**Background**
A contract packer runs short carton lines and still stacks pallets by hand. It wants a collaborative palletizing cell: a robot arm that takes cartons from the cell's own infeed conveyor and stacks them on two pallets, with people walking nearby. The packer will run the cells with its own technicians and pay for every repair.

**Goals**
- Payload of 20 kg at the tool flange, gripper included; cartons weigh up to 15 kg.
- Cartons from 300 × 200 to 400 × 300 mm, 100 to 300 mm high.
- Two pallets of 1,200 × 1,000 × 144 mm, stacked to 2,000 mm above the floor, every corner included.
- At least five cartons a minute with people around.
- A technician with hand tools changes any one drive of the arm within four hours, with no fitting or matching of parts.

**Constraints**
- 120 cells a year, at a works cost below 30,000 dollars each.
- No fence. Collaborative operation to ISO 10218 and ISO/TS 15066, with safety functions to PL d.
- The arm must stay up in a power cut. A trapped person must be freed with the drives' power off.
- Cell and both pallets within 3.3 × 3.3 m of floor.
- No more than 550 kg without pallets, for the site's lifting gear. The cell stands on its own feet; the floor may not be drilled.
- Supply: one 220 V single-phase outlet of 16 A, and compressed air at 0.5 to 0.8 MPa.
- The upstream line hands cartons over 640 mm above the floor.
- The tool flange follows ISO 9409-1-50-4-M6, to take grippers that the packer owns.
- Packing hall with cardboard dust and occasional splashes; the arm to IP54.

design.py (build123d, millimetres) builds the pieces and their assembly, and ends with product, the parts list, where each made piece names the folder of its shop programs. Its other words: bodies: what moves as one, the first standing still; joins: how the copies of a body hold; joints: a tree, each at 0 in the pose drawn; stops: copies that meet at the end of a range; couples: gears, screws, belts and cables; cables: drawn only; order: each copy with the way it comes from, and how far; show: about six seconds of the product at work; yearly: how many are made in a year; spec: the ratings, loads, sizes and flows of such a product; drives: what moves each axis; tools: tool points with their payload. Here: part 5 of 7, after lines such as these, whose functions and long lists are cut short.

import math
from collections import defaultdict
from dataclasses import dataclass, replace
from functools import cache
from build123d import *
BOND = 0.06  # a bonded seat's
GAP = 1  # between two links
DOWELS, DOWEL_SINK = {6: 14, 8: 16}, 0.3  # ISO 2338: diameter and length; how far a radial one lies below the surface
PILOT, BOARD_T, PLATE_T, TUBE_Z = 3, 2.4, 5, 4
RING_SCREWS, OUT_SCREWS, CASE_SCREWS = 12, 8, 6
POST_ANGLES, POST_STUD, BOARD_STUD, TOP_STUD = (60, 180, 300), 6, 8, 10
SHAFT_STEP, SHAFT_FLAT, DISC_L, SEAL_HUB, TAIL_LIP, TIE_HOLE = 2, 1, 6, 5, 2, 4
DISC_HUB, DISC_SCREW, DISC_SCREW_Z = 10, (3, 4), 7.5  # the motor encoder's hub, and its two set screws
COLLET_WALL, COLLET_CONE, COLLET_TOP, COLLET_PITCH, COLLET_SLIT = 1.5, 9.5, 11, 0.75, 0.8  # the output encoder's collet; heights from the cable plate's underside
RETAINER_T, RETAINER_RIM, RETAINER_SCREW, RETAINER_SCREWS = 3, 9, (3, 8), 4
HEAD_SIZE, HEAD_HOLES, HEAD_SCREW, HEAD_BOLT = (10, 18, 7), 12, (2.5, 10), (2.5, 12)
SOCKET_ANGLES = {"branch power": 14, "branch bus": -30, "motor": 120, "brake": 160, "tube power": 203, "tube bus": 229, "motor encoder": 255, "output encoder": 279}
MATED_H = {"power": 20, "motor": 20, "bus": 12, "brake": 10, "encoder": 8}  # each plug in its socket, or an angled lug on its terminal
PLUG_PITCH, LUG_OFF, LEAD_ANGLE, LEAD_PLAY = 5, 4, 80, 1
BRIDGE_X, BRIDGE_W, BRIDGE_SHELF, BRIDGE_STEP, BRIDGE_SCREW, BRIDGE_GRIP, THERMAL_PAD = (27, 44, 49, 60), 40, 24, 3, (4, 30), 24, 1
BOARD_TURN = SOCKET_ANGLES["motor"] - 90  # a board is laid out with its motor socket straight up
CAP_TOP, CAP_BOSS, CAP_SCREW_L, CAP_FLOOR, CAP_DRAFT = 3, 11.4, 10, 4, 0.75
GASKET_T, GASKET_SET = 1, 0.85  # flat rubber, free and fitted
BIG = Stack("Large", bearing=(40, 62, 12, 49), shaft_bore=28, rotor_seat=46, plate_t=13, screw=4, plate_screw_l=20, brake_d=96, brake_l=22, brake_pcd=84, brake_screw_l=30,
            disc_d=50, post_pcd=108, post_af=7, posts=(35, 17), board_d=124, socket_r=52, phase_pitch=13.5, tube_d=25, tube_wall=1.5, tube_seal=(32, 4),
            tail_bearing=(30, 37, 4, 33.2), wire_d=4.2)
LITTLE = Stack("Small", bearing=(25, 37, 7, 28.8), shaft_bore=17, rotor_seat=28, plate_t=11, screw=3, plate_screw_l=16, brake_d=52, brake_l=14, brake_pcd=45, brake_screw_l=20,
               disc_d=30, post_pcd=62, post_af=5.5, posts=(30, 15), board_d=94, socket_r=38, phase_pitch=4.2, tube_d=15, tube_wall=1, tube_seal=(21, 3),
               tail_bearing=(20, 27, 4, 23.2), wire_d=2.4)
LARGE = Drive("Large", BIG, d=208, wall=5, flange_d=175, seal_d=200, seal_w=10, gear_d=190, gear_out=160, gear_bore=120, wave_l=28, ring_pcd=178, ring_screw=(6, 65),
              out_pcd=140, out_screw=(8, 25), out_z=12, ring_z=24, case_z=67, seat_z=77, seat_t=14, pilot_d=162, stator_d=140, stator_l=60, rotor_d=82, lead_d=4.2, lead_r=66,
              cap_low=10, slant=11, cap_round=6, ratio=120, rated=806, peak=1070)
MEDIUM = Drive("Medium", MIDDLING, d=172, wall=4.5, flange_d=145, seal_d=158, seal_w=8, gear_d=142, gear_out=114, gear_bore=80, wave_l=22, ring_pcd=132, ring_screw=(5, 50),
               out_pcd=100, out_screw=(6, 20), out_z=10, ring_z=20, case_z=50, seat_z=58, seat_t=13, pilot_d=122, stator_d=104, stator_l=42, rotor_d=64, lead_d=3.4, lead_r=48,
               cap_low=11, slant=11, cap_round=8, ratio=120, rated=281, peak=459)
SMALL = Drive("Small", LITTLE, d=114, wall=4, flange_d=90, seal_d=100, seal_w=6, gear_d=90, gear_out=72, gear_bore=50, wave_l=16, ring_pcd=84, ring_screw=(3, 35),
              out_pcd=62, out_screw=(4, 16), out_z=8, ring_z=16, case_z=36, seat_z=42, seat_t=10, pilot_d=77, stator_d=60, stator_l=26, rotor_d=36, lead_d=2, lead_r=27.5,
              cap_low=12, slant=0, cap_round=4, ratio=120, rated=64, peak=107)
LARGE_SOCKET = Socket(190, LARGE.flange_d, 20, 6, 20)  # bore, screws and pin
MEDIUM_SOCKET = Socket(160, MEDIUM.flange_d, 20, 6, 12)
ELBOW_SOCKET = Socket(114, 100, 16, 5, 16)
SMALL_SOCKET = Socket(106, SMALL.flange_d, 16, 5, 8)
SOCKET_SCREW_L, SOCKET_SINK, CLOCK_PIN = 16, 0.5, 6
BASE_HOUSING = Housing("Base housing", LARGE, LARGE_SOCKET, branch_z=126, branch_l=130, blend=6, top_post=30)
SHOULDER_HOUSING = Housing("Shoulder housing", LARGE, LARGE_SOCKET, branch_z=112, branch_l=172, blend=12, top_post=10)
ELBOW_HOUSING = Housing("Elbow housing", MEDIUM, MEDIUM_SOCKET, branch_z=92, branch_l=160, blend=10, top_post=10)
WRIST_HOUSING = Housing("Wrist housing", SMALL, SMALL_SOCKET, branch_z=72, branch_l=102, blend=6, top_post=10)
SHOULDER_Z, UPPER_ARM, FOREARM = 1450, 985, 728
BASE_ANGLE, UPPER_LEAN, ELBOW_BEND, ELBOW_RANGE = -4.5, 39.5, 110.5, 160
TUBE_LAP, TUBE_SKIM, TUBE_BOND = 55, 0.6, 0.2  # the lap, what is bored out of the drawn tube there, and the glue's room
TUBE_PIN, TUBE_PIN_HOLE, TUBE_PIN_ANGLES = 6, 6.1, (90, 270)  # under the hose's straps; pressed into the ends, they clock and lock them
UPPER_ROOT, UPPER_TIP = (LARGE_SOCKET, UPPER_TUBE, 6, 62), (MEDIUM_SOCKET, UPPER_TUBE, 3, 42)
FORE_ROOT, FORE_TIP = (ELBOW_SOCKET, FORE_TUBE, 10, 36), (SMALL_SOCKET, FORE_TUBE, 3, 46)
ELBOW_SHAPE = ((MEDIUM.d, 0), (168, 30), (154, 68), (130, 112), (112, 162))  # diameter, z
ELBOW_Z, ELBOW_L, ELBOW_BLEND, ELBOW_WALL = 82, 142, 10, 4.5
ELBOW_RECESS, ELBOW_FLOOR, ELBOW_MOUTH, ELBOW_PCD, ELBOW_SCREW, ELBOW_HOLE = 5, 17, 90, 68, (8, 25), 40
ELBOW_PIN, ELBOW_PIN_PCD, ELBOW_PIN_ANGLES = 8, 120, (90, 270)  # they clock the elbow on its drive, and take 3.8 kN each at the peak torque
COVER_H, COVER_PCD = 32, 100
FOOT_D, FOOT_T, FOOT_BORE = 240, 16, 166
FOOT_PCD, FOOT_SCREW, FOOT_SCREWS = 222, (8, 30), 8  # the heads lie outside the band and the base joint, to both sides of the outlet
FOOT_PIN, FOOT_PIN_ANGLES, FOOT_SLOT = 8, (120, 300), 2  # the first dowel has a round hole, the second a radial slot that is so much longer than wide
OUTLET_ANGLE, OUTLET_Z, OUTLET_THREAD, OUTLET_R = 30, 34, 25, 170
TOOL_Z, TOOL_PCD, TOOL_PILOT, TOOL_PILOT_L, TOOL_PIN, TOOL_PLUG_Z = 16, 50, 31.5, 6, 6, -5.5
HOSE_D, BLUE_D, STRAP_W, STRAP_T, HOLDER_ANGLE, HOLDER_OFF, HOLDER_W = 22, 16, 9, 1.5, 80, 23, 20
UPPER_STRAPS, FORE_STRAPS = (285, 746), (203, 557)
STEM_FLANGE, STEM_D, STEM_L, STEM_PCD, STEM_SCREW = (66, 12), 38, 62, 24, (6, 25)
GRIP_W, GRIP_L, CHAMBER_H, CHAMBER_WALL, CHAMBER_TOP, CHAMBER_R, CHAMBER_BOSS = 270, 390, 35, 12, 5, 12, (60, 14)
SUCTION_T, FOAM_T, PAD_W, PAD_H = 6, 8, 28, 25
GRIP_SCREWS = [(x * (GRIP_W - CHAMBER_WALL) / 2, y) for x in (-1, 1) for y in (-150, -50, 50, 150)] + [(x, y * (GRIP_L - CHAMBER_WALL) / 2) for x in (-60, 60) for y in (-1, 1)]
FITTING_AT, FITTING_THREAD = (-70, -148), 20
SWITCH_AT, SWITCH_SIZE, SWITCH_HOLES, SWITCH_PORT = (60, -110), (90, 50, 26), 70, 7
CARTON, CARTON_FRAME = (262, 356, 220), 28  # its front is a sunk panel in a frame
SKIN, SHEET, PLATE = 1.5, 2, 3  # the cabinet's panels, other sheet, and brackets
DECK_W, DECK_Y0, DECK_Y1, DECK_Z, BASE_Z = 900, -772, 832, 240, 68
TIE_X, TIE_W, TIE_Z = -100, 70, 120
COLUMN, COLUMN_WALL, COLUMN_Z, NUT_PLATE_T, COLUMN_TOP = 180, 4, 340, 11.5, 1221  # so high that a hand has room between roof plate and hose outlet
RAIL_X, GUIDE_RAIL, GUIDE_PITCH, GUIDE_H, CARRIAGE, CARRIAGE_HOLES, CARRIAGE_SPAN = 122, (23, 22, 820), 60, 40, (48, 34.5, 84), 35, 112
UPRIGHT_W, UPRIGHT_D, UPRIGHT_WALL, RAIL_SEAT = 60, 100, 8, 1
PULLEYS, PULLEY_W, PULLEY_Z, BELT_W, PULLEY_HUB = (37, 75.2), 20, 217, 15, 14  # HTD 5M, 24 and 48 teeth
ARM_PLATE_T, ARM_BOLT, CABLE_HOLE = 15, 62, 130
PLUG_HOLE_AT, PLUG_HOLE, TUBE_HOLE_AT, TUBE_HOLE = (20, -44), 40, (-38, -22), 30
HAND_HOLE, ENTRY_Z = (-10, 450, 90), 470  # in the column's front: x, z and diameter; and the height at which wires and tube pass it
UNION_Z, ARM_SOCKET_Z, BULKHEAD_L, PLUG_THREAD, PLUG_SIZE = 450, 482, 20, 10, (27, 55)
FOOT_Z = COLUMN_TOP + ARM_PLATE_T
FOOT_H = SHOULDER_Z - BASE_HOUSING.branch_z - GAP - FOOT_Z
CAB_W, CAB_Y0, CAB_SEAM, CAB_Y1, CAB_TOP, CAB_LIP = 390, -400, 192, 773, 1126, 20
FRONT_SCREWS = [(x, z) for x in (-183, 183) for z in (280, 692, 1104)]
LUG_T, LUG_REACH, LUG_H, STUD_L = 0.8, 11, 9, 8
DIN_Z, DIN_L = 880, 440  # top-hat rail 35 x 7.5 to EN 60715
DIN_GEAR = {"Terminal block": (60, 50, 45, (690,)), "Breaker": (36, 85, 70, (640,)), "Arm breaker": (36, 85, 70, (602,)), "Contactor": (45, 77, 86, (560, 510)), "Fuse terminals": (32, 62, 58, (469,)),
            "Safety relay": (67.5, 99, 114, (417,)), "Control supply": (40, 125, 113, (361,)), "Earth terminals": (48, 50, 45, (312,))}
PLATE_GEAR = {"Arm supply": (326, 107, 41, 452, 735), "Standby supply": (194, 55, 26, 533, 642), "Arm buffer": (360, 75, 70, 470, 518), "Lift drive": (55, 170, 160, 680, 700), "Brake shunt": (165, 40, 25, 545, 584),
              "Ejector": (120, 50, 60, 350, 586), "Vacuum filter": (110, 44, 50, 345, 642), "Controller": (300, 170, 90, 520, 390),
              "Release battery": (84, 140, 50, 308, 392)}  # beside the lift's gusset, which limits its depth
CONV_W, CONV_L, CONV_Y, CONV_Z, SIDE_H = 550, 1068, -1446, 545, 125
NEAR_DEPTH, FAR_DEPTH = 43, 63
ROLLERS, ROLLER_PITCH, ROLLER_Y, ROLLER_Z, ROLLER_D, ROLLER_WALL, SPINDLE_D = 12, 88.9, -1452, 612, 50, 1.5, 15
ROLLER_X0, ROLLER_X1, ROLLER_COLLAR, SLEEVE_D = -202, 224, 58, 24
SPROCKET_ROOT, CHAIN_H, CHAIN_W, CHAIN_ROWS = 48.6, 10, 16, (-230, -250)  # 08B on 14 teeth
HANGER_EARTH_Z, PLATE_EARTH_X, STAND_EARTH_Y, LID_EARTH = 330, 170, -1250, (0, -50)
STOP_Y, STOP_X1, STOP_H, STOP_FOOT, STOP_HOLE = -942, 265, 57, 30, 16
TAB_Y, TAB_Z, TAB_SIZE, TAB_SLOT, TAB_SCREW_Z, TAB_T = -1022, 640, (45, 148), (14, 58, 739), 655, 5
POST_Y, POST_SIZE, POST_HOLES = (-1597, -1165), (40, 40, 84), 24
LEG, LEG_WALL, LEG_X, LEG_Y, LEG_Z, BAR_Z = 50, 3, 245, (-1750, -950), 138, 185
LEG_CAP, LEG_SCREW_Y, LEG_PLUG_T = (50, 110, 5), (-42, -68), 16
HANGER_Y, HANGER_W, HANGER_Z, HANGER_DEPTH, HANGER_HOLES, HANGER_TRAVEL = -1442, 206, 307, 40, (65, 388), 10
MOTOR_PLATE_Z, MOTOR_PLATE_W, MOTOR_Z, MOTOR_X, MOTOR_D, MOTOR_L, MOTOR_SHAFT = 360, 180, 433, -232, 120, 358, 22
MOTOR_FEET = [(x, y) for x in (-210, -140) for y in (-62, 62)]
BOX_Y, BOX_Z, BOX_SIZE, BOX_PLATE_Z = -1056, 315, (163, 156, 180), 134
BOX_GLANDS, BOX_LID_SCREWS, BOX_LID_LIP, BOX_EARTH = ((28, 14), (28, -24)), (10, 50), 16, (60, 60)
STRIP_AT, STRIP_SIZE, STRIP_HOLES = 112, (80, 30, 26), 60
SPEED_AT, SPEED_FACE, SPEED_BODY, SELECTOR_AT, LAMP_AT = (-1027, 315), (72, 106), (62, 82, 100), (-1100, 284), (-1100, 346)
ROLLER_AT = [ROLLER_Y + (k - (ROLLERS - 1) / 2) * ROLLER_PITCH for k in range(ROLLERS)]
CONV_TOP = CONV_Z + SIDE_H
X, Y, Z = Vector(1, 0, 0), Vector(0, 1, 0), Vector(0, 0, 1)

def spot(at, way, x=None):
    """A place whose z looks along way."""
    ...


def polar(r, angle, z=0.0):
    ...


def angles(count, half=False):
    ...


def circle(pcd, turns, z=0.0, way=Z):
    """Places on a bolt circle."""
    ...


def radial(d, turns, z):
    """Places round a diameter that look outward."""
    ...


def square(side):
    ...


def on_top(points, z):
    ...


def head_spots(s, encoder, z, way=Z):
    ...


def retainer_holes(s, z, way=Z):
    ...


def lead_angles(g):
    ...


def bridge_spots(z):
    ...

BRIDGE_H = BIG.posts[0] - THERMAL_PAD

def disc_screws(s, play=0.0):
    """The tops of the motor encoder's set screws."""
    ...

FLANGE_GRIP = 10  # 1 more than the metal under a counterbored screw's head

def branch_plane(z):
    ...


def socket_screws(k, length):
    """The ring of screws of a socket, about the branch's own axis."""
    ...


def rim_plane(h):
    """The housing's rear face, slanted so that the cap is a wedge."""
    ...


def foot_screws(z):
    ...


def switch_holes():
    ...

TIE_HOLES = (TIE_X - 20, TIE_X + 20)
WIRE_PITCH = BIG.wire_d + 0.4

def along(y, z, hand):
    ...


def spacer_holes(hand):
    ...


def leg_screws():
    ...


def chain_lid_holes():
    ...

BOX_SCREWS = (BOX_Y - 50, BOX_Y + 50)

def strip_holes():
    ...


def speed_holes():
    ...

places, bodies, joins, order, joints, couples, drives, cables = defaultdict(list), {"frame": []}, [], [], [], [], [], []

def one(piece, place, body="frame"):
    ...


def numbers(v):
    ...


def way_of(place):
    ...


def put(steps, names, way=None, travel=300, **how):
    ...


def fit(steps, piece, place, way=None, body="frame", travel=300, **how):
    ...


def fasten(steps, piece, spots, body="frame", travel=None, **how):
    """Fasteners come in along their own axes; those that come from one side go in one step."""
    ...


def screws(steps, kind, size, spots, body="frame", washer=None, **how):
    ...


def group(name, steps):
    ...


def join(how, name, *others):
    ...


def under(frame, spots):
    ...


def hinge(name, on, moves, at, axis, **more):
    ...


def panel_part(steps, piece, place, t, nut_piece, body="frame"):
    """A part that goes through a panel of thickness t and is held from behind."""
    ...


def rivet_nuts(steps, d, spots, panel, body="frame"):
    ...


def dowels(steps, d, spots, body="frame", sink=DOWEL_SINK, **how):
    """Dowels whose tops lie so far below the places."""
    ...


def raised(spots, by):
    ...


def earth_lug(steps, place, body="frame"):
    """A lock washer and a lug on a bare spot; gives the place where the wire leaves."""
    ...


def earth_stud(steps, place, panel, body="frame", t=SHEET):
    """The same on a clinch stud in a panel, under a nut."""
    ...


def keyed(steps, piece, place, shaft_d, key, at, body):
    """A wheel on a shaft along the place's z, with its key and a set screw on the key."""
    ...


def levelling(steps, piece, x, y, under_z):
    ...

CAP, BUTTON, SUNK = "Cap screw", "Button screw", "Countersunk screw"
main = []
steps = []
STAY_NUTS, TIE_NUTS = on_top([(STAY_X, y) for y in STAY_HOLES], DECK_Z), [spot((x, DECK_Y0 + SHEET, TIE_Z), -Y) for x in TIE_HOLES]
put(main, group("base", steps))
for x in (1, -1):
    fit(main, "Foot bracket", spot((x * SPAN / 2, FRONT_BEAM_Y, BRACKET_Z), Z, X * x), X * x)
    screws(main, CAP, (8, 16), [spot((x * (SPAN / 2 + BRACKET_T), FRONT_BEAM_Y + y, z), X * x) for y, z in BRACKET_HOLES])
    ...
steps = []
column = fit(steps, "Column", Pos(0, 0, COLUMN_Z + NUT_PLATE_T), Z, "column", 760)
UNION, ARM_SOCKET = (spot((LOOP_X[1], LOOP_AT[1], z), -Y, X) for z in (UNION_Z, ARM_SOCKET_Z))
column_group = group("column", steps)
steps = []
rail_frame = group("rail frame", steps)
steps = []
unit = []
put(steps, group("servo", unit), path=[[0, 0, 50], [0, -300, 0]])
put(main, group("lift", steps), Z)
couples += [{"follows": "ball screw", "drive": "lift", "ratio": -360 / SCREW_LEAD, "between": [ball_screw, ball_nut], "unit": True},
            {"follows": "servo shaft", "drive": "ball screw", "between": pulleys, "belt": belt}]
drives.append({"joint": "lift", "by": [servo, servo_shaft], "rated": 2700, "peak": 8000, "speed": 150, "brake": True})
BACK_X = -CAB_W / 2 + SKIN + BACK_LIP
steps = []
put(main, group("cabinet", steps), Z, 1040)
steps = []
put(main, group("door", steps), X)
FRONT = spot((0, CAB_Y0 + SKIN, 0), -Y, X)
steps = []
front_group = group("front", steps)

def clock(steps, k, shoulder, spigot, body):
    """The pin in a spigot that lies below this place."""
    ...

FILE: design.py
def build_joint(name, h, frame, out_x, link, out_link, flange, limits, speed, housing_turns):
    """One joint, from its cartridge to its cap. frame places the housing, and out_x clocks the output."""
    g, s, axis = h.drive, h.drive.stack, way_of(frame)
    out, spin, size, shared = spot(frame.position, axis, out_x), name + " rotor", g.name + " ", s.name + " "
    at, out_socket = lambda z: frame * Pos(0, 0, z), {"Large flange": LARGE_SOCKET, "Small flange": SMALL_SOCKET}.get(flange)

    steps = []
    shaft = fit(steps, size + "rotor shaft", frame, body=spin)
    magnets = fit(steps, size + "rotor", at(g.stator_z + 4), axis, spin, 120)
    join("glue", magnets, shaft)

    def bearing(steps, z, way):
        rings = [one(shared + "bearing inner", at(z), spin), one(shared + "bearing outer", at(z), link)]
        join("press", put(steps, rings, way, 80), shaft)

    bearing(steps, g.rear_bearing_z, axis)
    rotor_group = group(spin, steps)

    steps = []
    case = fit(steps, size + "motor case", frame, body=link)
    coils = fit(steps, size + "stator", at(g.stator_z), axis, link, 100)
    join("glue", coils, case)
    put(steps, rotor_group, axis, 160)
    bearing(steps, g.bearing_z, -axis)
    fit(steps, shared + "retainer", at(g.bearing_z - RETAINER_T), -axis, link, 60)
    screws(steps, BUTTON, RETAINER_SCREW, under(frame, retainer_holes(s, g.bearing_z - RETAINER_T, -Z)), link)
    fit(steps, shared + "wave washer", at(g.rear_bearing_z + s.bearing[2]), axis, link, 60)
    fit(steps, size + "end plate", at(g.case_end), axis, link, 60)
    screws(steps, CAP, (s.screw, s.plate_screw_l), under(frame, circle(g.case_pcd, angles(CASE_SCREWS, True), g.brake_z)), link)
    disc = one(size + "brake disc", at(g.brake_z), spin)
    put(steps, [one(size + "brake", at(g.brake_z), link), disc], axis, 60)
    screws(steps, CAP, (s.screw, s.brake_screw_l), under(frame, circle(s.brake_pcd, POST_ANGLES, g.disc_z)), link)
    fit(steps, shared + "motor disc", at(g.disc_z), axis, spin, 30)
    screws(steps, "Set screw", DISC_SCREW, under(at(g.disc_z), disc_screws(s, BOND)), spin)
    reach = s.disc_d / 2 + 0.5 + HEAD_SIZE[0] / 2
    fit(steps, "Encoder head", at(g.disc_z) * Rot(0, 0, SOCKET_ANGLES["motor encoder"]) * Pos(reach, 0), axis, link, 30)
    screws(steps, CAP, HEAD_SCREW, under(frame, head_spots(s, "motor encoder", g.disc_z + HEAD_SIZE[2])), link)
    output, wave = one(size + "reducer output", out, out_link), one(size + "wave generator", frame, spin)
    put(steps, [one(size + "reducer ring", frame, link), output, wave], -axis, 60)
    join("glue", shaft, wave)  # the flat carries the torque; retaining compound takes up its play
    join("press", fit(steps, shared + "tube seal", at(g.wave_z - SEAL_HUB), -axis, spin, 30), wave)
    cartridge = group(name + " cartridge", steps)

    steps = []
    flange_name = fit(steps, flange, out, body=out_link)
    tube = fit(steps, size + "wire tube", out * Pos(0, 0, TUBE_Z), axis, out_link, 40)
    join("glue", tube, flange_name)
    if out_socket:
        clock(steps, out_socket, out * Pos(0, 0, -GAP), flange_name, out_link)
    elif g is MEDIUM:
        join("press", flange_name, *dowels(steps, ELBOW_PIN, under(out, circle(ELBOW_PIN_PCD, ELBOW_PIN_ANGLES, -GAP - ELBOW_RECESS, -Z)), out_link, -DOWELS[ELBOW_PIN] / 2))
    flange_group = group(name + " flange", steps)

    steps = []
    plate = fit(steps, shared + "cable plate", at(g.plate_z), body=link)
    tail = [one(shared + "tail outer", at(g.plate_z), link), one(shared + "tail inner", at(g.plate_z), out_link)]
    join("glue", put(steps, tail, -axis, 20), plate)
    encoder = fit(steps, shared + "output disc", out * Pos(0, 0, g.plate_z), -axis, out_link, 20)
    join("press", encoder, tail[1])
    fit(steps, "Encoder head", at(g.plate_z) * Rot(0, 0, SOCKET_ANGLES["output encoder"]) * Pos(reach, 0) * Rot(180, 0, 0), -axis, link, 20)
    screws(steps, CAP, HEAD_BOLT, under(frame, head_spots(s, "output encoder", g.plate_z - HEAD_SIZE[2], -Z)), link)
    plate_group = group(name + " cable plate", steps)

    steps = []
    casting = fit(steps, h.name, frame, body=link)
    put(steps, cartridge, -axis, 220)
    screws(steps, CAP, g.ring_screw, under(frame, circle(g.ring_pcd, angles(RING_SCREWS, True), g.ring_z, -Z)), link)
    join("press", fit(steps, size + "seal", at(1), -axis, link, 30), casting)
    put(steps, flange_group, -axis, 240)
    grip = FLANGE_GRIP - 1 if g is MEDIUM else g.out_z
    screws(steps, CAP, g.out_screw, under(out, circle(g.out_pcd, angles(OUT_SCREWS, True), g.out_z - grip, -Z)), out_link)
    posts = lambda length, z: fasten(steps, f"Post M{s.screw}x{length}", under(frame, circle(s.post_pcd, POST_ANGLES, z)), link, 100)
    if g is not SMALL:
        toward = Rot(0, 0, SOCKET_ANGLES["motor"])
        bridge = fit(steps, "Heat bridge", at(g.brake_z) * toward, axis, link, 100)
        screws(steps, CAP, BRIDGE_SCREW, under(frame, bridge_spots(g.brake_z + BRIDGE_GRIP)), link)
        join("glue", fit(steps, "Thermal pad", at(g.brake_z + BRIDGE_H) * toward, axis, link, 80), bridge)
    posts(s.posts[0], g.brake_z)
    fit(steps, shared + "drive board", at(g.board_z) * Rot(0, 0, BOARD_TURN), axis, link, 80)
    posts(s.posts[1], g.board_z + BOARD_T)
    put(steps, plate_group, axis, 60)
    fit(steps, shared + "collet nut", out * Pos(0, 0, g.plate_z), axis, out_link, 20)
    join("clamp", encoder, tube)
    posts(h.top_post, g.plate_z + PLATE_T)
    join("glue", fit(steps, size + "gasket", frame * rim_plane(h).location, axis, link, 80), fit(steps, size + "cap", at(h.length), axis, link, 80))
    screws(steps, CAP, (s.screw, CAP_SCREW_L), under(frame, circle(s.post_pcd, POST_ANGLES, h.length - CAP_BOSS + CAP_FLOOR)), link, washer="Sealing washer")

    on, moves = (out_link, link) if housing_turns else (link, out_link)
    joint_axis = axis * (-1 if name == "wrist 1" else 1)
    hinge(name, on, moves, at((g.ring_z + g.gear_end) / 2).position, joint_axis, range=limits)
    hinge(spin, link, spin, at(g.stator_z).position, joint_axis)
    couples.append({"follows": spin, "drive": name, "ratio": g.ratio if housing_turns else -g.ratio, "between": [wave, output], "unit": True})
    drives.append({"joint": name, "by": [coils, magnets], "rated": g.rated, "peak": g.peak, "speed": speed, "brake": True})
    return group(name + " joint", steps)


def close_socket(k, frame, length, band_name, body, mouth):
    """The screws in a socket whose axis is the frame's z, and the band over them."""
    screws(arm, SUNK, (k.screw, SOCKET_SCREW_L), [frame * p * Pos(0, 0, -SOCKET_SINK) for p in socket_screws(k, length)], body)
    join("press", fit(arm, band_name, frame * Pos(0, 0, length), body=body, in_place="opened"), mouth)


def build_link(name, ends, start, root_place, tip_place, straps, holder_angle, body):
    steps, way, (_, tube, *neck) = [], way_of(root_place), ends[0]
    root = fit(steps, name + " root", root_place, body=body)
    pipe = fit(steps, name + " tube", root_place * Pos(0, 0, sum(neck)), way, body, TUBE_LAP + 20)
    tip = fit(steps, name + " tip", tip_place, way, body, TUBE_LAP + 20)
    join("glue", pipe, root, tip)
    for end, place, (k, *_), z in zip((root, tip), (root_place, tip_place), ends, straps):
        join("press", end, *dowels(steps, TUBE_PIN, under(root_place, radial(tube[0], TUBE_PIN_ANGLES, z - start)), body))
        clock(steps, k, place, end, body)
    holders = [root_place * Pos(0, 0, z - start) * Rot(0, 0, holder_angle) for z in straps]
    for place in holders:
        eye = fit(steps, name + " holder", place, Plane(place).x_dir, body, 30)
        join("tie", fit(steps, name + " strap", place, body=body, in_place="tied"), pipe, eye)  # it covers the dowels
    return group(name.lower(), steps), [(p * Pos(tube[0] / 2 + HOLDER_OFF, 0)).position for p in holders]


def branch(h, frame):
    return frame * branch_plane(h.branch_z).location


SIDEWAYS = polar(1, BASE_ANGLE)  # the axis of shoulder, elbow and first wrist joint
FORWARD = SIDEWAYS.cross(Z)
UPPER_WAY, FORE_WAY = (Z.rotate(Axis((0, 0, 0), SIDEWAYS), a) for a in (UPPER_LEAN, UPPER_LEAN + ELBOW_BEND))
WRIST_STEP = WRIST_HOUSING.branch_z + GAP + WRIST_HOUSING.branch_l
SHOULDER_AT = Z * SHOULDER_Z + SIDEWAYS * (BASE_HOUSING.branch_l + GAP + SHOULDER_HOUSING.branch_z)
ELBOW_AT = SHOULDER_AT + UPPER_WAY * UPPER_ARM
FOREARM_AT = ELBOW_AT - SIDEWAYS * (ELBOW_HOUSING.branch_z + GAP + ELBOW_Z)
WRIST_AT = FOREARM_AT + FORE_WAY * FOREARM
J1 = spot(Z * (SHOULDER_Z - BASE_HOUSING.branch_z), Z, SIDEWAYS)
J2 = spot(SHOULDER_AT - SIDEWAYS * SHOULDER_HOUSING.branch_z, SIDEWAYS, UPPER_WAY)
J3 = spot(ELBOW_AT - SIDEWAYS * ELBOW_HOUSING.branch_z, SIDEWAYS, -UPPER_WAY)
ELBOW = spot(FOREARM_AT + SIDEWAYS * ELBOW_Z, -SIDEWAYS, FORE_WAY)
J4 = spot(WRIST_AT + SIDEWAYS * WRIST_HOUSING.branch_z, -SIDEWAYS, -FORE_WAY)
J5 = spot(WRIST_AT + SIDEWAYS * WRIST_STEP + FORWARD * WRIST_HOUSING.branch_z, -FORWARD, -SIDEWAYS)
J6 = spot(WRIST_AT + (SIDEWAYS + FORWARD) * WRIST_STEP - Z * WRIST_HOUSING.branch_z, Z, -FORWARD)
FOOT, TOOL, TURN = Pos(0, 0, FOOT_Z), spot(J6.position - Z * TOOL_Z, Z, Y), [-360, 360]  # the joints' own range; with the hose fitted, the program uses half a turn each way

# The arm is built and tried on the bench, with its wires and its vacuum tube hanging out of the foot.
arm = []
fit(arm, "Foot", FOOT, body="column")
put(arm, build_joint("base", BASE_HOUSING, J1, X, "shoulder", "column", "Large flange", TURN, 125, True), Z, 60)
close_socket(LARGE_SOCKET, FOOT, FOOT_H, "Foot band", "column", "Foot-1")
OUTLET = FOOT * radial(LARGE_SOCKET.d, [OUTLET_ANGLE], OUTLET_Z)[0]
put(arm, [one("Outlet stud", OUTLET, "column"), one("Hose outlet", OUTLET, "column")], way_of(OUTLET), 60)

put(arm, build_joint("shoulder", SHOULDER_HOUSING, J2, Z, "upper arm", "shoulder", "Large flange", TURN, 125, True), SIDEWAYS, 60)
close_socket(LARGE_SOCKET, branch(BASE_HOUSING, J1), BASE_HOUSING.branch_l, "Seam band", "shoulder", "Base housing-1")
link, UPPER_EYES = build_link("Upper arm", (UPPER_ROOT, UPPER_TIP), SHOULDER_HOUSING.branch_l, branch(SHOULDER_HOUSING, J2) * Pos(0, 0, SHOULDER_HOUSING.branch_l),
                              branch(ELBOW_HOUSING, J3) * Pos(0, 0, ELBOW_HOUSING.branch_l), UPPER_STRAPS, HOLDER_ANGLE, "upper arm")
put(arm, link, UPPER_WAY, 60)
close_socket(LARGE_SOCKET, branch(SHOULDER_HOUSING, J2), SHOULDER_HOUSING.branch_l, "Shoulder band", "upper arm", "Shoulder housing-1")
put(arm, build_joint("elbow", ELBOW_HOUSING, J3, FORE_WAY, "upper arm", "forearm", "Elbow flange", [-ELBOW_RANGE - ELBOW_BEND, ELBOW_RANGE - ELBOW_BEND], 150, False), UPPER_WAY, 60)
close_socket(MEDIUM_SOCKET, branch(ELBOW_HOUSING, J3), ELBOW_HOUSING.branch_l, "Upper arm band", "upper arm", "Elbow housing-1")

fit(arm, "Elbow", ELBOW, -SIDEWAYS, "forearm", 60)
fasten(arm, f"{CAP} M8x25", under(ELBOW, circle(ELBOW_PCD, angles(OUT_SCREWS), ELBOW_FLOOR)), "forearm", 180)
COVER = ELBOW * Pos(0, 0, ELBOW_SHAPE[-1][1])
fit(arm, "Cover gasket", COVER, -SIDEWAYS, "forearm", 30)
fit(arm, "Elbow cover", COVER * Pos(0, 0, GASKET_SET), -SIDEWAYS, "forearm", 30)
screws(arm, CAP, (4, CAP_SCREW_L), under(COVER, circle(COVER_PCD, POST_ANGLES, CAP_FLOOR + GASKET_SET)), "forearm")
ELBOW_BRANCH = ELBOW * branch_plane(ELBOW_Z).location
link, FORE_EYES = build_link("Forearm", (FORE_ROOT, FORE_TIP), ELBOW_L, ELBOW_BRANCH * Pos(0, 0, ELBOW_L),
                             branch(WRIST_HOUSING, J4) * Pos(0, 0, WRIST_HOUSING.branch_l), FORE_STRAPS, HOLDER_ANGLE + 180, "forearm")
put(arm, link, FORE_WAY, 60)
close_socket(ELBOW_SOCKET, ELBOW_BRANCH, ELBOW_L, "Elbow band", "forearm", "Elbow-1")
WRIST = (("wrist 1", J4, -FORWARD, "forearm", "wrist 1", "Small flange"), ("wrist 2", J5, Z, "wrist 1", "wrist 2", "Small flange"), ("wrist 3", J6, Y, "wrist 2", "tool", "Tool flange"))
for k, (name, frame, out_x, link, out_link, flange) in enumerate(WRIST):
    put(arm, build_joint(name, WRIST_HOUSING, frame, out_x, link, out_link, flange, TURN, 210, False), -Plane(frame).x_dir, 40)
    close_socket(SMALL_SOCKET, branch(WRIST_HOUSING, frame), WRIST_HOUSING.branch_l, "Wrist band", link, f"Wrist housing-{k + 1}")

# It is hoisted on whole. Plug and tube are let down the column, drawn out through the hand hole, and joined at the chain arm, behind the front panel.
arm_plate = fit(main, "Arm plate", Pos(0, 0, COLUMN_TOP), Z, "column")
screws(main, SUNK, (12, 30), on_top(square(2 * ARM_BOLT), FOOT_Z - 0.3), "column")
join("press", arm_plate, *dowels(main, FOOT_PIN, circle(FOOT_PCD, FOOT_PIN_ANGLES, FOOT_Z), "column", -DOWELS[FOOT_PIN] / 2))
put(main, group("arm", arm), Z, 60)
for place in foot_screws(FOOT_Z + FOOT_T):  # the three under the shoulder have 95 of room for a key
    screws(main, CAP, FOOT_SCREW, [place], "column")
join("press", fit(main, "Cable entry", spot((HAND_HOLE[0], -COLUMN / 2, HAND_HOLE[1]), -Y, X), -Y, "column", 20), column)
ARM_PLUG = ARM_SOCKET * spot((0, 0, PLUG_THREAD - BULKHEAD_L), -Z)
fit(main, "Arm plug", ARM_PLUG, body="column", path=[[0, 15, 0], [70, 0, 0], [0, -400, 0]])
put(main, front_group, -Y, 60)
screws(main, BUTTON, (4, 10), under(FRONT, on_top(FRONT_SCREWS, SKIN)))

# ---------------------------------------------------------------- gripper
TOOL_PLUG = TOOL * radial(SMALL.flange_d - 0.1, [90], TOOL_PLUG_Z + TOOL_Z)[0]
GRIP = Pos(TOOL.position - Z * (STEM_L - 1))
SUCTION_Z = -CHAMBER_H - GASKET_SET - SUCTION_T
fit(main, "Tool socket", TOOL_PLUG, way_of(TOOL_PLUG), "tool", 20)
join("press", fit(main, "Tool pin", TOOL * Pos(TOOL_PCD / 2, 0, -6), -Z, "tool", 20), "Tool flange-1")
fit(main, "Stem", TOOL, -Z, "tool", 20)
screws(main, CAP, (6, 20), under(TOOL, circle(TOOL_PCD, angles(4, True), -STEM_FLANGE[1], -Z)), "tool")
steps = []
fit(steps, "Chamber", GRIP, body="tool")
fit(steps, "Vacuum fitting", GRIP * Pos(*FITTING_AT), Z, "tool", 20)
fit(steps, "Vacuum switch", GRIP * Pos(*SWITCH_AT), Z, "tool", 20)
screws(steps, CAP, (4, 25), under(GRIP, on_top(switch_holes(), 20)), "tool")  # these threads and the fitting's open into the chamber, and have sealant
put(main, group("chamber", steps), -Z, 40)
screws(main, CAP, STEM_SCREW, under(GRIP, circle(STEM_PCD, angles(4), -CHAMBER_BOSS[1], -Z)), "tool", washer="Sealing washer")
fit(main, "Chamber gasket", GRIP * Pos(0, 0, -CHAMBER_H - GASKET_T), -Z, "tool", 30)
suction_plate = fit(main, "Suction plate", GRIP * Pos(0, 0, SUCTION_Z), -Z, "tool", 30)
screws(main, SUNK, (4, 16), [GRIP * spot((x, y, SUCTION_Z), -Z) for x, y in GRIP_SCREWS], "tool")
join("glue", suction_plate, fit(main, "Foam", GRIP * Pos(0, 0, SUCTION_Z - FOAM_T), -Z, "tool", 30),
     fit(main, "Edge pad", GRIP * Pos(0, (PAD_W - GRIP_L) / 2, SUCTION_Z - PAD_H), -Z, "tool", 30))
fit(main, "Carton", GRIP * Pos(0, PAD_W + (CARTON[1] - GRIP_L) / 2, SUCTION_Z - FOAM_T - CARTON[2]), -Z, "tool", 30)

# ---------------------------------------------------------------- conveyor
FAR, NEAR = spot((-CONV_W / 2, CONV_Y, CONV_Z), X, Y), spot((CONV_W / 2, CONV_Y, CONV_Z), -X, -Y)
steps, legs = [], {}
for x in (1, -1):
    for y in LEG_Y:
        leg = []
        legs[x, y] = fit(leg, "Leg", Pos(x * LEG_X, y, LEG_Z + LEG_PLUG_T))
        join("weld", legs[x, y], fit(leg, "Leg plug", Pos(x * LEG_X, y, LEG_Z), -Z), fit(leg, "Leg cap", Pos(x * LEG_X, y, CONV_Z - LEG_CAP[2]), Z))
        put(steps, group(f"leg {len(legs)}", leg), Z if steps else None)
        if y == LEG_Y[1]:
            join("weld", fit(steps, "Long bar", spot((x * LEG_X, sum(LEG_Y) / 2, BAR_Z), Y * x, X * x), X * x), *(legs[x, at] for at in LEG_Y))
for y, turn in zip(LEG_Y, (-1, 1)):
    join("weld", fit(steps, "Cross bar", spot((0, y, BAR_Z), X, Y * turn), Y * turn), legs[1, y], legs[-1, y])
BOX_X = LEG_X + LEG / 2
BAR_NUTS, BOX_NUTS = on_top([(x, LEG_Y[1]) for x in TIE_HOLES], BAR_Z + LEG / 2), [spot((BOX_X, y, BAR_Z), X) for y in BOX_SCREWS]
rivet_nuts(steps, 6, BAR_NUTS, "Cross bar-2")
rivet_nuts(steps, 6, BOX_NUTS, "Long bar-1")
STAND_STUD = spot((LEG_X - LEG / 2, STAND_EARTH_Y, BAR_Z), -X, Y)
rivet_nuts(steps, 4, [STAND_STUD], "Long bar-1")
STAND_LUG = earth_lug(steps, STAND_STUD)
screws(steps, BUTTON, (4, 10), raised([STAND_STUD], 2 * LUG_T))
for x, y in legs:
    levelling(steps, "Conveyor foot", x * LEG_X, y, LEG_Z)
stand = group("stand", steps)

rails, hangers, POST_X = {}, {}, (FAR_DEPTH - CONV_W) / 2
LEG_NUTS = {hand: [spot((-hand * LEG_X, y, CONV_Z), -Z) for y in leg_screws()] for hand in (1, -1)}
STOP_NUTS = {hand: Pos(-hand * LEG_X, STOP_Y + STOP_HOLE, CONV_TOP) for hand in (1, -1)}
POST_NUTS = on_top([(POST_X, y + k * POST_HOLES / 2) for y in POST_Y for k in (-1, 1)], CONV_TOP)

for piece, frame, hand, depth in (("Near rail", NEAR, -1, NEAR_DEPTH), ("Far rail", FAR, 1, FAR_DEPTH)):
    steps, inward, length = [], way_of(frame), depth - PLATE
    hanger_place, tab_nut = frame * Pos(*along(HANGER_Y, CONV_Z, hand)), frame * spot((*along(TAB_Y, TAB_SCREW_Z, hand), 0), -Z)
    rail, bracket = fit(steps, piece, frame), fit(steps, piece.replace("rail", "hanger"), hanger_place, -Z)
    hangers[hand] = bracket, hanger_place
    join("weld", rail, bracket)
    if hand > 0:
        join("weld", bracket, fit(steps, "Chain guard", hanger_place * Pos(0, 0, HANGER_DEPTH), inward))
        CHAIN_LID_NUTS = [hanger_place * spot((*p, 0), -Z) for p in chain_lid_holes()]
        rivet_nuts(steps, 4, CHAIN_LID_NUTS, bracket)
        rivet_nuts(steps, 4, POST_NUTS, rail)
    rivet_nuts(steps, 6, [*LEG_NUTS[hand], STOP_NUTS[hand], tab_nut], rail)
    points = [along(*p, hand) for p in spacer_holes(hand)]
    fasten(steps, f"Spacer M6x{length}", under(frame, on_top(points, PLATE)), travel=70)
    screws(steps, BUTTON, (6, 12), [frame * spot((*p, 0), -Z) for p in points])
    fit(steps, "Sensor tab", frame * Pos(*along(TAB_Y, TAB_Z, hand), -TAB_T), -inward)
    screws(steps, BUTTON, (6, 16), raised([tab_nut], TAB_T))
    rails[hand] = group(piece.lower(), steps), under(frame, on_top(points, depth + PLATE))

steps = []
put(steps, rails[-1][0])
fit(steps, "Side guide", NEAR * Pos(0, 0, NEAR_DEPTH), -X)
screws(steps, BUTTON, (6, 12), rails[-1][1])
heads = []
for k, y in enumerate(ROLLER_AT):
    roller, body, centre = [], f"roller {k + 1}", spot((0, y, ROLLER_Z), X, Y)
    pipe = fit(roller, "Roller tube", centre, body=body)
    for housing_piece, sleeve_piece, x, way in (("Bearing cup", "Cup sleeve", ROLLER_X1, X), ("Sprocket head", "Head sleeve", ROLLER_X0, -X)):
        end = one(housing_piece, spot((x, y, ROLLER_Z), way, Y), body)
        put(roller, [end, one(sleeve_piece, spot((x, y, ROLLER_Z), way, Y))], way, 40)
        join("press", end, pipe)
    heads.append(end)
    fit(roller, "Roller spindle", centre, X, travel=560)
    put(steps, group(body, roller), -X, 80)
    hinge(body, "frame", body, centre.position, X)
screws(steps, CAP, (8, 16), [spot((CONV_W / 2, y, ROLLER_Z), X) for y in ROLLER_AT])
fit(steps, "Chain cover", FAR * Pos(0, 0, FAR_DEPTH), -X, travel=100)
MIDDLE = ROLLERS // 2
for k in range(ROLLERS - 1):
    if k != MIDDLE - 1:
        link = fit(steps, "Roller chain", spot((CHAIN_ROWS[k % 2], ROLLER_AT[k], ROLLER_Z), X, Y), in_place="wound")
        driven, driver = (k, k + 1) if k < MIDDLE else (k + 1, k)
        couples.append({"follows": f"roller {driven + 1}", "drive": f"roller {driver + 1}", "between": [heads[driven], heads[driver]], "belt": link})
motor_steps = []
motor_plate = fit(motor_steps, "Motor plate", Pos(0, HANGER_Y, MOTOR_PLATE_Z - PLATE))
MOTOR_NUTS = on_top([(x, ROLLER_Y + y) for x, y in MOTOR_FEET], MOTOR_PLATE_Z)
HANGER_NUTS = [spot((x * (CONV_W / 2 - PLATE), HANGER_Y + k * HANGER_HOLES[0], HANGER_HOLES[1]), X * x) for x in (-1, 1) for k in (-1, 1)]
rivet_nuts(motor_steps, 6, MOTOR_NUTS + HANGER_NUTS, motor_plate)
PLATE_LUG = earth_stud(motor_steps, spot((PLATE_EARTH_X, HANGER_Y, MOTOR_PLATE_Z - PLATE), -Z, X), motor_plate, t=PLATE)
MOTOR_SHAFT_AT = spot((MOTOR_X, ROLLER_Y, MOTOR_Z), X, Z)
gearmotor, gear_shaft = one("Gearmotor", Pos(MOTOR_SHAFT_AT.position)), one("Gearmotor shaft", MOTOR_SHAFT_AT, "conveyor shaft")
unit = [{"put": [gearmotor, gear_shaft]}]
sprocket = keyed(unit, "Motor sprocket", spot((CHAIN_ROWS[1] - PULLEY_W / 2, ROLLER_Y, MOTOR_Z), X, Z), MOTOR_SHAFT, 6, PULLEY_W / 2, "conveyor shaft")
put(motor_steps, group("gearmotor", unit), Z)
screws(motor_steps, CAP, (6, 20), raised(MOTOR_NUTS, 10))
put(steps, rails[1][0], -X, 100)
screws(steps, CAP, (8, 16), [spot((-CONV_W / 2, y, ROLLER_Z), -X) for y in ROLLER_AT])
screws(steps, BUTTON, (6, 12), rails[1][1])
put(steps, group("motor plate", motor_steps), -Z)
screws(steps, CAP, (6, 16), raised(HANGER_NUTS, PLATE), washer="Washer")
drive_chain = fit(steps, "Drive chain", spot((CHAIN_ROWS[1], ROLLER_Y, ROLLER_Z), X, Y), in_place="wound")
fit(steps, "Chain lid", hangers[1][1] * Pos(0, 0, -SHEET), -X, travel=60)
screws(steps, BUTTON, (4, 10), raised(CHAIN_LID_NUTS, SHEET))
HANGER_LUGS = {hand: earth_stud(steps, place * Pos(0, HANGER_EARTH_Z - CONV_Z, PLATE), bracket, t=PLATE) for hand, (bracket, place) in hangers.items()}
fit(steps, "End stop", Pos(0, STOP_Y, CONV_TOP), Z)
screws(steps, CAP, (6, 16), raised(STOP_NUTS.values(), PLATE))
for y in POST_Y:
    fit(steps, "Carton sensor", Pos(POST_X, y, CONV_TOP), Z)
screws(steps, CAP, (4, 30), raised(POST_NUTS, 20))
bed = group("bed", steps)
hinge("conveyor", "frame", "conveyor shaft", MOTOR_SHAFT_AT.position, -X)
couples[-ROLLERS + 2:] = [*({"follows": f"roller {k + 1}", "drive": "conveyor", "between": [heads[k], sprocket], "belt": drive_chain} for k in (MIDDLE - 1, MIDDLE)),
                          *sorted(couples[-ROLLERS + 2:], key=lambda c: abs(int(c["follows"].split()[1]) - MIDDLE - 0.5))]
drives.append({"joint": "conveyor", "by": [gearmotor, gear_shaft], "rated": 15, "peak": 30, "speed": 700, "brake": False})

BOX_FRONT = spot((BOX_X, BOX_Y, 0), X, Y)
BOX_WALLS = [spot((BOX_X, BOX_Y - k * BOX_SIZE[1] / 2, BOX_Z), Y * k, -X) for k in (1, -1)]
steps = []
box_front = fit(steps, "Box front", BOX_FRONT)
halves = [fit(steps, "Box half", place, -X) for place in BOX_WALLS]
join("weld", box_front, *halves)
join("weld", *halves)
on_front = lambda y, z: BOX_FRONT * Pos(y - BOX_Y, z, PLATE)
fit(steps, "Speed controller", on_front(*SPEED_AT), X, travel=120)
screws(steps, BUTTON, (4, 12), [on_front(*p) * Pos(0, 0, 4) for p in speed_holes()])
fasten(steps, "Nut M4", [on_front(*p) * Pos(0, 0, -PLATE) * Rot(180, 0, 0) for p in speed_holes()])
BOX_LUGS = [earth_stud(steps, wall * Pos(BOX_SIZE[0] - BOX_EARTH[0], BOX_EARTH[1], SHEET), half) for wall, half in zip(BOX_WALLS, halves)]
panel_part(steps, "Selector", on_front(*SELECTOR_AT), PLATE, "Panel nut")
panel_part(steps, "Lamp", on_front(*LAMP_AT), PLATE, "Panel nut")
STRIP = spot((BOX_X - STRIP_AT, BOX_Y, BOX_Z + BOX_SIZE[2] / 2 - SHEET), -Z, X)
fit(steps, "Box terminals", STRIP, -X, travel=110)
screws(steps, BUTTON, (4, 10), [STRIP * p * Pos(0, 0, SHEET) for p in strip_holes()])
BOX_ENTRIES = [wall * spot((BOX_SIZE[0] - x, z, 0), -Z) for wall in BOX_WALLS for x, z in BOX_GLANDS]
for place in BOX_ENTRIES:
    panel_part(steps, "Cable gland", place, SHEET, "Gland nut")
unit, LID_NUTS = [], [wall * spot((BOX_SIZE[0] - BOX_LID_SCREWS[0], k * BOX_LID_SCREWS[1], SHEET), -Z) for wall in BOX_WALLS for k in (-1, 1)]
BOX_LID = spot((BOX_X - BOX_SIZE[0], BOX_Y, BOX_Z), X, Y)
box_lid = fit(unit, "Box lid", BOX_LID)
rivet_nuts(unit, 4, LID_NUTS, box_lid)
LID_LUG = earth_stud(unit, BOX_LID * Pos(*LID_EARTH, SHEET), box_lid)
put(steps, group("box lid", unit), -X)
screws(steps, BUTTON, (4, 10), raised(LID_NUTS, SHEET))
control_box = group("control box", steps)

steps = []
put(steps, stand)
put(steps, bed, Z)
screws(steps, CAP, (6, 16), raised(LEG_NUTS[1] + LEG_NUTS[-1], LEG_CAP[2]))
put(steps, control_box, path=[[0, -60, 0], [300, 0, 0]])
screws(steps, BUTTON, (6, 16), raised(BOX_NUTS, PLATE))
put(main, group("conveyor", steps), -Y)
fit(main, "Tie", spot((TIE_X, DECK_Y0, BAR_Z + LEG / 2 + PLATE), -Z, -X), Z, travel=110)
screws(main, CAP, (6, 16), raised(BAR_NUTS, PLATE) + raised(TIE_NUTS, SHEET + PLATE))
order += main


# ================================================================ cables and tubes
# Rails
#   220 V 16 A   mains cord > terminal strip > main switch > breaker C16 with 30 mA residual-current trip. From there: a fuse of 4 A > control supply and standby supply, and two contactors in series,
#                which feed the arm supply (13 A), the lift drive (4 A) and, by a fuse of 4 A, the conveyor's control box (1.5 A).
#   48 V 55 A    power: arm supply > buffer > brake shunt > arm breaker C63 > arm cable of 10 mm2 > arm socket and plug > 6 mm2 ETFE from joint to joint up to the elbow. Both lugs of a pole lie on one
#                terminal, so that no board carries the others' current. The elbow's board feeds the wrists by a fuse of 15 A, XT30 plugs and 2.5 mm2. This rail feeds the bridges and nothing else.
#                The motors take 46, 20 and 7 A at rated torque and 61, 33 and 12 A at the peak: leads of 6, 4 and 1 mm2, to terminals of 85 A or two contacts of 9 A a phase.
#                The supply's limit is set to 55 A, which lifts the rated load at full stretch and full speed (49 A, and 5 A of losses). The buffer adds 55 A for 0.6 s, while the rail sinks by 5 V:
#                enough for the shoulder's peak (72 A) while base and elbow start. The controller plans arm and lift together within 2.6 kW for good and 5 kW for 0.6 s, so the cell draws 3.3 kW at most.
#   48 V 2 A     enable: standby supply > fuse of 3 A > the third poles of both contactors > enable lead > arm plug > a core of the bus cable, from board to board.
#                It alone feeds the joints' brakes and gate drivers. Nothing on a board joins it to the other rails, and no load on the power rail makes it dip.
#   48 V 0.4 A   logic: standby supply > release battery > fuse of 1 A > second cores of enable lead and bus cable > each board's processors and encoders, and the tool socket. It stays on through every stop.
#   24 V 5 A     control supply > controller (2.5 A, with what hangs on it), safety relay (1.2 A, with radars, door switch, the contactors' coils and the lift drive's safe-torque-off inputs),
#                the lift drive's logic (0.2 A) and, by an auxiliary contact of each contactor, its brake relay with both brakes of the lift (1 A).
#   battery      77 Wh, charged from the standby supply. Controller, safety relay, the lift drive's logic and the logic rail are fed through it, and it takes them over in a power cut: 24 x 5 + 48 x 2.4 = 235 W
#                at most, or 59 Wh in a quarter of an hour. The brakes and, by the safety relay's separate output supply, the contactors' coils are fed ahead of it, and its diodes let nothing back to the
#                supplies. So contactors and brakes drop in the cut, and only the release button leads the battery's current to a brake.
# Safety: all of it lies in the safety relay, on two channels, PL d; the controller only hears of it. Each joint has two processors, each with its own bus driver. One reports the angle from the
#   motor's encoder and the torque from the current, the other the angle from the output encoder; the gear's twist between them gives the torque again. The relay compares them, and holds these limits:
#   automatic   full speed only over base and conveyor, and while the outer fields of all three radars are clear. Otherwise, and always over the pallets, whose stacks may hide someone: 350 mm/s and 110 N,
#               which is 1.3 J at a blow on the chest (ISO/TS 15066 allows 1.6). Someone in a radar's inner field stops the arm, if it is on that side, and keeps it from coming there.
#   teach       250 mm/s, and only while the enabling switch is held in its middle position. In automatic that switch isn't read.
#   release     the contactors stay out and the power rail dead. While the release button is held, it leads the battery's 48 and 24 V past them to the enable rail and the lift's brakes, and the axis that is chosen on the
#               pendant can be pushed by hand, damped by its shorted motor (ISO 10218-1, 5.13). It works with a stop button latched.
# Stop: either stop button, the open door, a turn of the mode switch, a limit passed or two channels that differ. The controller brakes all axes at once; 0.5 s later the relay's outputs drop, whatever
#   the controller does. Each channel takes away one safe-torque-off input of the lift drive and one contactor. Either contactor cuts the mains of all drives, the lift's brakes and the enable rail: the
#   gate drivers are dead and all eight brakes close, however much the motors feed back. The buffer's own contactor drops with the mains. The mirror contacts lie in the relay's reset circuit. The vacuum stays on.
# Loads and inputs
#   six joint motors       three half bridges on the joint's own board, by the three motor leads
#   six joint brakes       the board's brake switch, on the enable rail, by the brake lead
#   twelve joint encoders  the board's two encoder sockets, by the encoder leads; the boards answer controller and safety relay on the CAN bus, which is terminated in the relay and in the vacuum switch
#   lift servo and brake   lift drive, by the servo's power cable; its encoder by the feedback cable; the drive is on the controller's bus
#   screw brake            the lift drive's brake relay, by its own lead; the drive also closes it when the column's weight leaves the servo, as it does if the belt breaks
#   limit switches         the lift drive's limit inputs, each by its own lead
#   conveyor gearmotor     speed controller in the control box, by the motor cable
#   selector, lamp, carton sensors, speed controller's run input   the box's terminals, and from there the controller by the conveyor's signal cable
#   stop button, mode switch, door switch, three radars   the safety relay's inputs, each by its own lead with two channels
#   release button         in series with the mode switch's third position, between the battery and the contactors' outlets, by a lead of four cores
#   pendant                by its socket: stop button and enabling switch to the safety relay, screen to the controller
#   push buttons, pallet sensors   inputs of the controller, each by its own lead
#   fan, ejector valves    outputs of the controller, each by its own lead
#   vacuum switch          the last joint's board, by the tool socket
# Wiring ducts, cable ties and the leads' plugs are left out
BEND = 3.3  # a cable's bend radius, in diameters
SHEATH, GREY_SHEATH, ORANGE, AIR_BLUE = "black rubber", "#8b8e93 plastic", "#e2711d plastic", "#4f7fb0 plastic"
RED, DARK, BROWN, BLUE, EARTH, BUS = "#c0281e plastic", "#1b1b1d plastic", "#6b4226 plastic", "#2456a6 plastic", "#9ab52a plastic", "#6d3f9a plastic"


def on(body, frame, *points):
    return [(body, (frame * Pos(Vector(p))).position) for p in points]


def route(d, finish, corners):
    """A cable along corners (body, point), each of them rounded; a third entry gives a wider radius."""
    ways = [(b[1] - a[1]).normalized() for a, b in zip(corners, corners[1:])]
    through = [(*corners[0], ways[0])]
    for (body, p, *wide), a, b in zip(corners[1:], ways, ways[1:]):
        half, r = math.radians(a.get_angle(b) / 2), max([BEND * d, *wide])
        lead, crest = max(r * math.tan(half), 1), r * (1 / math.cos(half) - 1)
        through += [(body, p - a * lead, a), *([(body, p + (b - a).normalized() * crest, (a + b).normalized())] if half > 0.3 else []), (body, p + b * lead, b)]
    through.append((*corners[-1], ways[-1]))
    cables.append({"d": d, "finish": finish, "through": [[body, numbers(p), numbers(way)] for body, p, way in through]})


def hang(d, finish, *stations):
    """A hose that hangs through stations (body, point); those where it is held also have its direction."""
    points, through = [Vector(s[1]) for s in stations], []
    for k, (body, _, *way) in enumerate(stations):
        if not way:
            a, b = points[k] - points[k - 1], points[k + 1] - points[k]
            way = [a.normalized() * b.length + b.normalized() * a.length]
        through.append([body, numbers(points[k]), numbers(Vector(way[0]).normalized())])
    cables.append({"d": d, "finish": finish, "through": through})


# ---------------------------------------------------------------- inside the arm
TRUNK = (("power", 1, RED), ("power", 0, DARK), ("bus", -1, BUS))  # the socket, the place side by side, and the colour
MOTOR_DRIFT, BRAKE_DRIFT, BRAKE_LEAD, ENCODER_LEAD, TOOL_LEAD, WIRE_ARCH = 14, 25, 2, 1.5, 3, 8


def socket_mouth(g, name, side=0):
    """Where a wire enters its plug or lug; poles and phases lie side by side. On the large boards the trunk's two lugs of a pole share a terminal."""
    s, r, angle, across = g.stack, g.stack.socket_r, SOCKET_ANGLES[name], side * g.stack.phase_pitch * (name == "motor")
    if "power" in name:
        way = 1 if name.startswith("branch") else -1
        across = (side - 0.5) * PLUG_PITCH * way
        if g is LARGE or (g is MEDIUM and way > 0):
            r, angle, across = r + way * LUG_OFF, SOCKET_ANGLES["branch power"], (side - 0.5) * s.phase_pitch
    return Vector(r, across, g.board_z + BOARD_T + MATED_H[name.split()[-1]]).rotate(Axis.Z, angle)


def lane_r(g):
    """Between the motor case and the housing's wall."""
    return g.d / 2 - g.wall - 3


def into_socket(g, mouth, lane, d):
    """Up beside the board, over its edge, and down into a socket."""
    rise = Z * (BEND * d + 0.5)
    return Vector(lane.X, lane.Y, mouth.Z) + rise, mouth + rise, mouth


def from_branch(h, frame, link, socket, side, d):
    """From the mouth of a housing's branch to its board."""
    g, y = h.drive, side * (d + 0.4)
    lane = Vector(lane_r(g), y, h.branch_z)
    return on(link, frame, (h.branch_l - 8, y, h.branch_z), lane, *into_socket(g, socket_mouth(g, "branch " + socket, side), lane, d))


def down_tube(h, frame, link, out_link, socket, side, d):
    """From a board, over the cable plate and down the wire tube; it twists along the tube's length."""
    g = h.drive
    mouth, top = socket_mouth(g, "tube " + socket, side), g.plate_z + COLLET_TOP + WIRE_ARCH
    inside = polar(side * (d + 0.4), SOCKET_ANGLES["tube power"] - 75)
    return on(link, frame, mouth, (mouth.X, mouth.Y, top), inside + Z * top) + on(out_link, frame, inside + Z * TUBE_Z)


def joint_leads(h, frame, link):
    g, s = h.drive, h.drive.stack
    head_r = s.disc_d / 2 + 0.5 + HEAD_SIZE[0]
    for side, a in zip((-1, 0, 1), lead_angles(g)):
        lane = polar(lane_r(g), a + MOTOR_DRIFT, g.board_z - 6)
        route(g.lead_d, ORANGE, on(link, frame, polar(g.lead_r, a, g.stator_z + g.stator_l), polar(g.lead_r, a, g.brake_z + 8), lane, *into_socket(g, socket_mouth(g, "motor", side), lane, g.lead_d)))
    for name, r, z, d, finish in (("brake", s.brake_d / 2, g.brake_z + s.brake_l / 2, BRAKE_LEAD, DARK), ("motor encoder", head_r, g.disc_z + HEAD_SIZE[2] / 2, ENCODER_LEAD, GREY_SHEATH)):
        a, lane = SOCKET_ANGLES[name], lane_r(g)
        route(d, finish, on(link, frame, polar(r, a, z), polar(lane, a, z), *into_socket(g, socket_mouth(g, name), polar(lane, a + BRAKE_DRIFT * (name == "brake")), d)))
    a, z = SOCKET_ANGLES["output encoder"], g.plate_z - 1.5
    route(ENCODER_LEAD, GREY_SHEATH, on(link, frame, polar(head_r, a, z), polar(s.socket_r, a, z), socket_mouth(g, "output encoder")))


AXES = ((BASE_HOUSING, J1, "shoulder", "column"), (SHOULDER_HOUSING, J2, "upper arm", "shoulder"), (ELBOW_HOUSING, J3, "upper arm", "forearm"),
        *((WRIST_HOUSING, frame, link, out_link) for _, frame, _, link, out_link, _ in WRIST))
for h, frame, link, _ in AXES:
    joint_leads(h, frame, link)
for socket, side, finish in TRUNK:
    thick, thin = (socket, side, BIG.wire_d), (socket, side, LITTLE.wire_d)
    base_tube, plug, across = down_tube(*AXES[0], *thick), (ARM_PLUG * Pos(side * WIRE_PITCH, 0, PLUG_SIZE[1])).position, X * side * WIRE_PITCH
    down_column = [Vector(*PLUG_HOLE_AT, z) + across for z in (FOOT_Z + 25, ENTRY_Z)]
    route(BIG.wire_d, finish, base_tube + [("column", p) for p in (base_tube[-1][1] - Z * 20, *down_column, down_column[1] - Y * 70, plug + Y * 20, plug)])
    route(BIG.wire_d, finish, down_tube(*AXES[1], *thick) + from_branch(*AXES[0][:3], *thick))
    route(BIG.wire_d, finish, from_branch(*AXES[1][:3], *thick)[::-1] + from_branch(*AXES[2][:3], *thick))
    elbow_tube = down_tube(*AXES[2], *thin)
    route(LITTLE.wire_d, finish, elbow_tube + [("forearm", elbow_tube[-1][1] - SIDEWAYS * (TUBE_Z + GAP + ELBOW_Z))] + from_branch(*AXES[3][:3], *thin))
    for k in (3, 4):
        route(LITTLE.wire_d, finish, down_tube(*AXES[k], *thin) + from_branch(*AXES[k + 1][:3], *thin))
TOOL_BACK = TOOL * Pos(0, -4.5, TOOL_Z + TOOL_PLUG_Z)
route(TOOL_LEAD, GREY_SHEATH, down_tube(*AXES[5], "bus", 0, TOOL_LEAD)[:-1] + on("tool", TOOL_BACK, (0, 0, 30), (0, 0, 0)) + on("tool", TOOL_PLUG, (0, 0, -8)))
route(TOOL_LEAD, SHEATH, on("tool", TOOL_PLUG, (0, 0, 10), (0, 0, 24)) + on("tool", GRIP, (-69, 0, 4), (0, -60, 4), (0, SWITCH_AT[1], 4), (SWITCH_AT[0] - SWITCH_SIZE[0] / 2, SWITCH_AT[1], 4)))

# ---------------------------------------------------------------- the vacuum hose
HOSE_START = OUTLET * spot((6, 42, OUTLET_R - LARGE_SOCKET.d / 2), Y)
HOSE_END = ("tool", (-35, -1390, 1565), (0.98, 0.2, -0.05))
hang(HOSE_D, SHEATH, ("column", HOSE_START.position, way_of(HOSE_START)), ("column", (270, -185, 1210)), ("column", (305, -220, 1195)),
     ("shoulder", (560, -285, 1285)), ("shoulder", (540, -160, 1440)), ("upper arm", (410, -85, 1580)),
     *(("upper arm", p, UPPER_WAY) for p in UPPER_EYES), ("upper arm", (200, -470, 2205)), ("upper arm", (130, -530, 2325)), ("forearm", (55, -700, 2305)), ("forearm", (25, -760, 2230)),
     *(("forearm", p, FORE_WAY) for p in FORE_EYES), ("forearm", (-60, -1095, 1665)), ("forearm", (-160, -1175, 1620)), ("tool", (-120, -1380, 1555)), HOSE_END)
hang(BLUE_D, AIR_BLUE, HOSE_END, ("tool", (55, -1350, 1525)), *(("tool", (GRIP * Pos(*FITTING_AT, z)).position, -Z) for z in (22, 6)))

# ---------------------------------------------------------------- inside the cabinet
WORLD, PASSAGE_X = Pos(0, 0, 0), (RAIL_X + UPRIGHT_W / 2 + CAB_W / 2 - CAB_LIP) / 2


def fixed(*points):
    return on("frame", WORLD, *points)


def port(name, dy=0, dz=0, copy=0):
    """A terminal on the face of a unit on the backplate."""
    if name in DIN_GEAR:
        return Vector(BACK_X + DIN_GEAR[name][2], DIN_GEAR[name][3][copy] + dy, DIN_Z + dz)
    return Vector(BACK_X + PLATE_GEAR[name][2], PLATE_GEAR[name][3] + dy, PLATE_GEAR[name][4] + dz)


def out_to(p, x):
    return Vector(x, p.Y, p.Z)
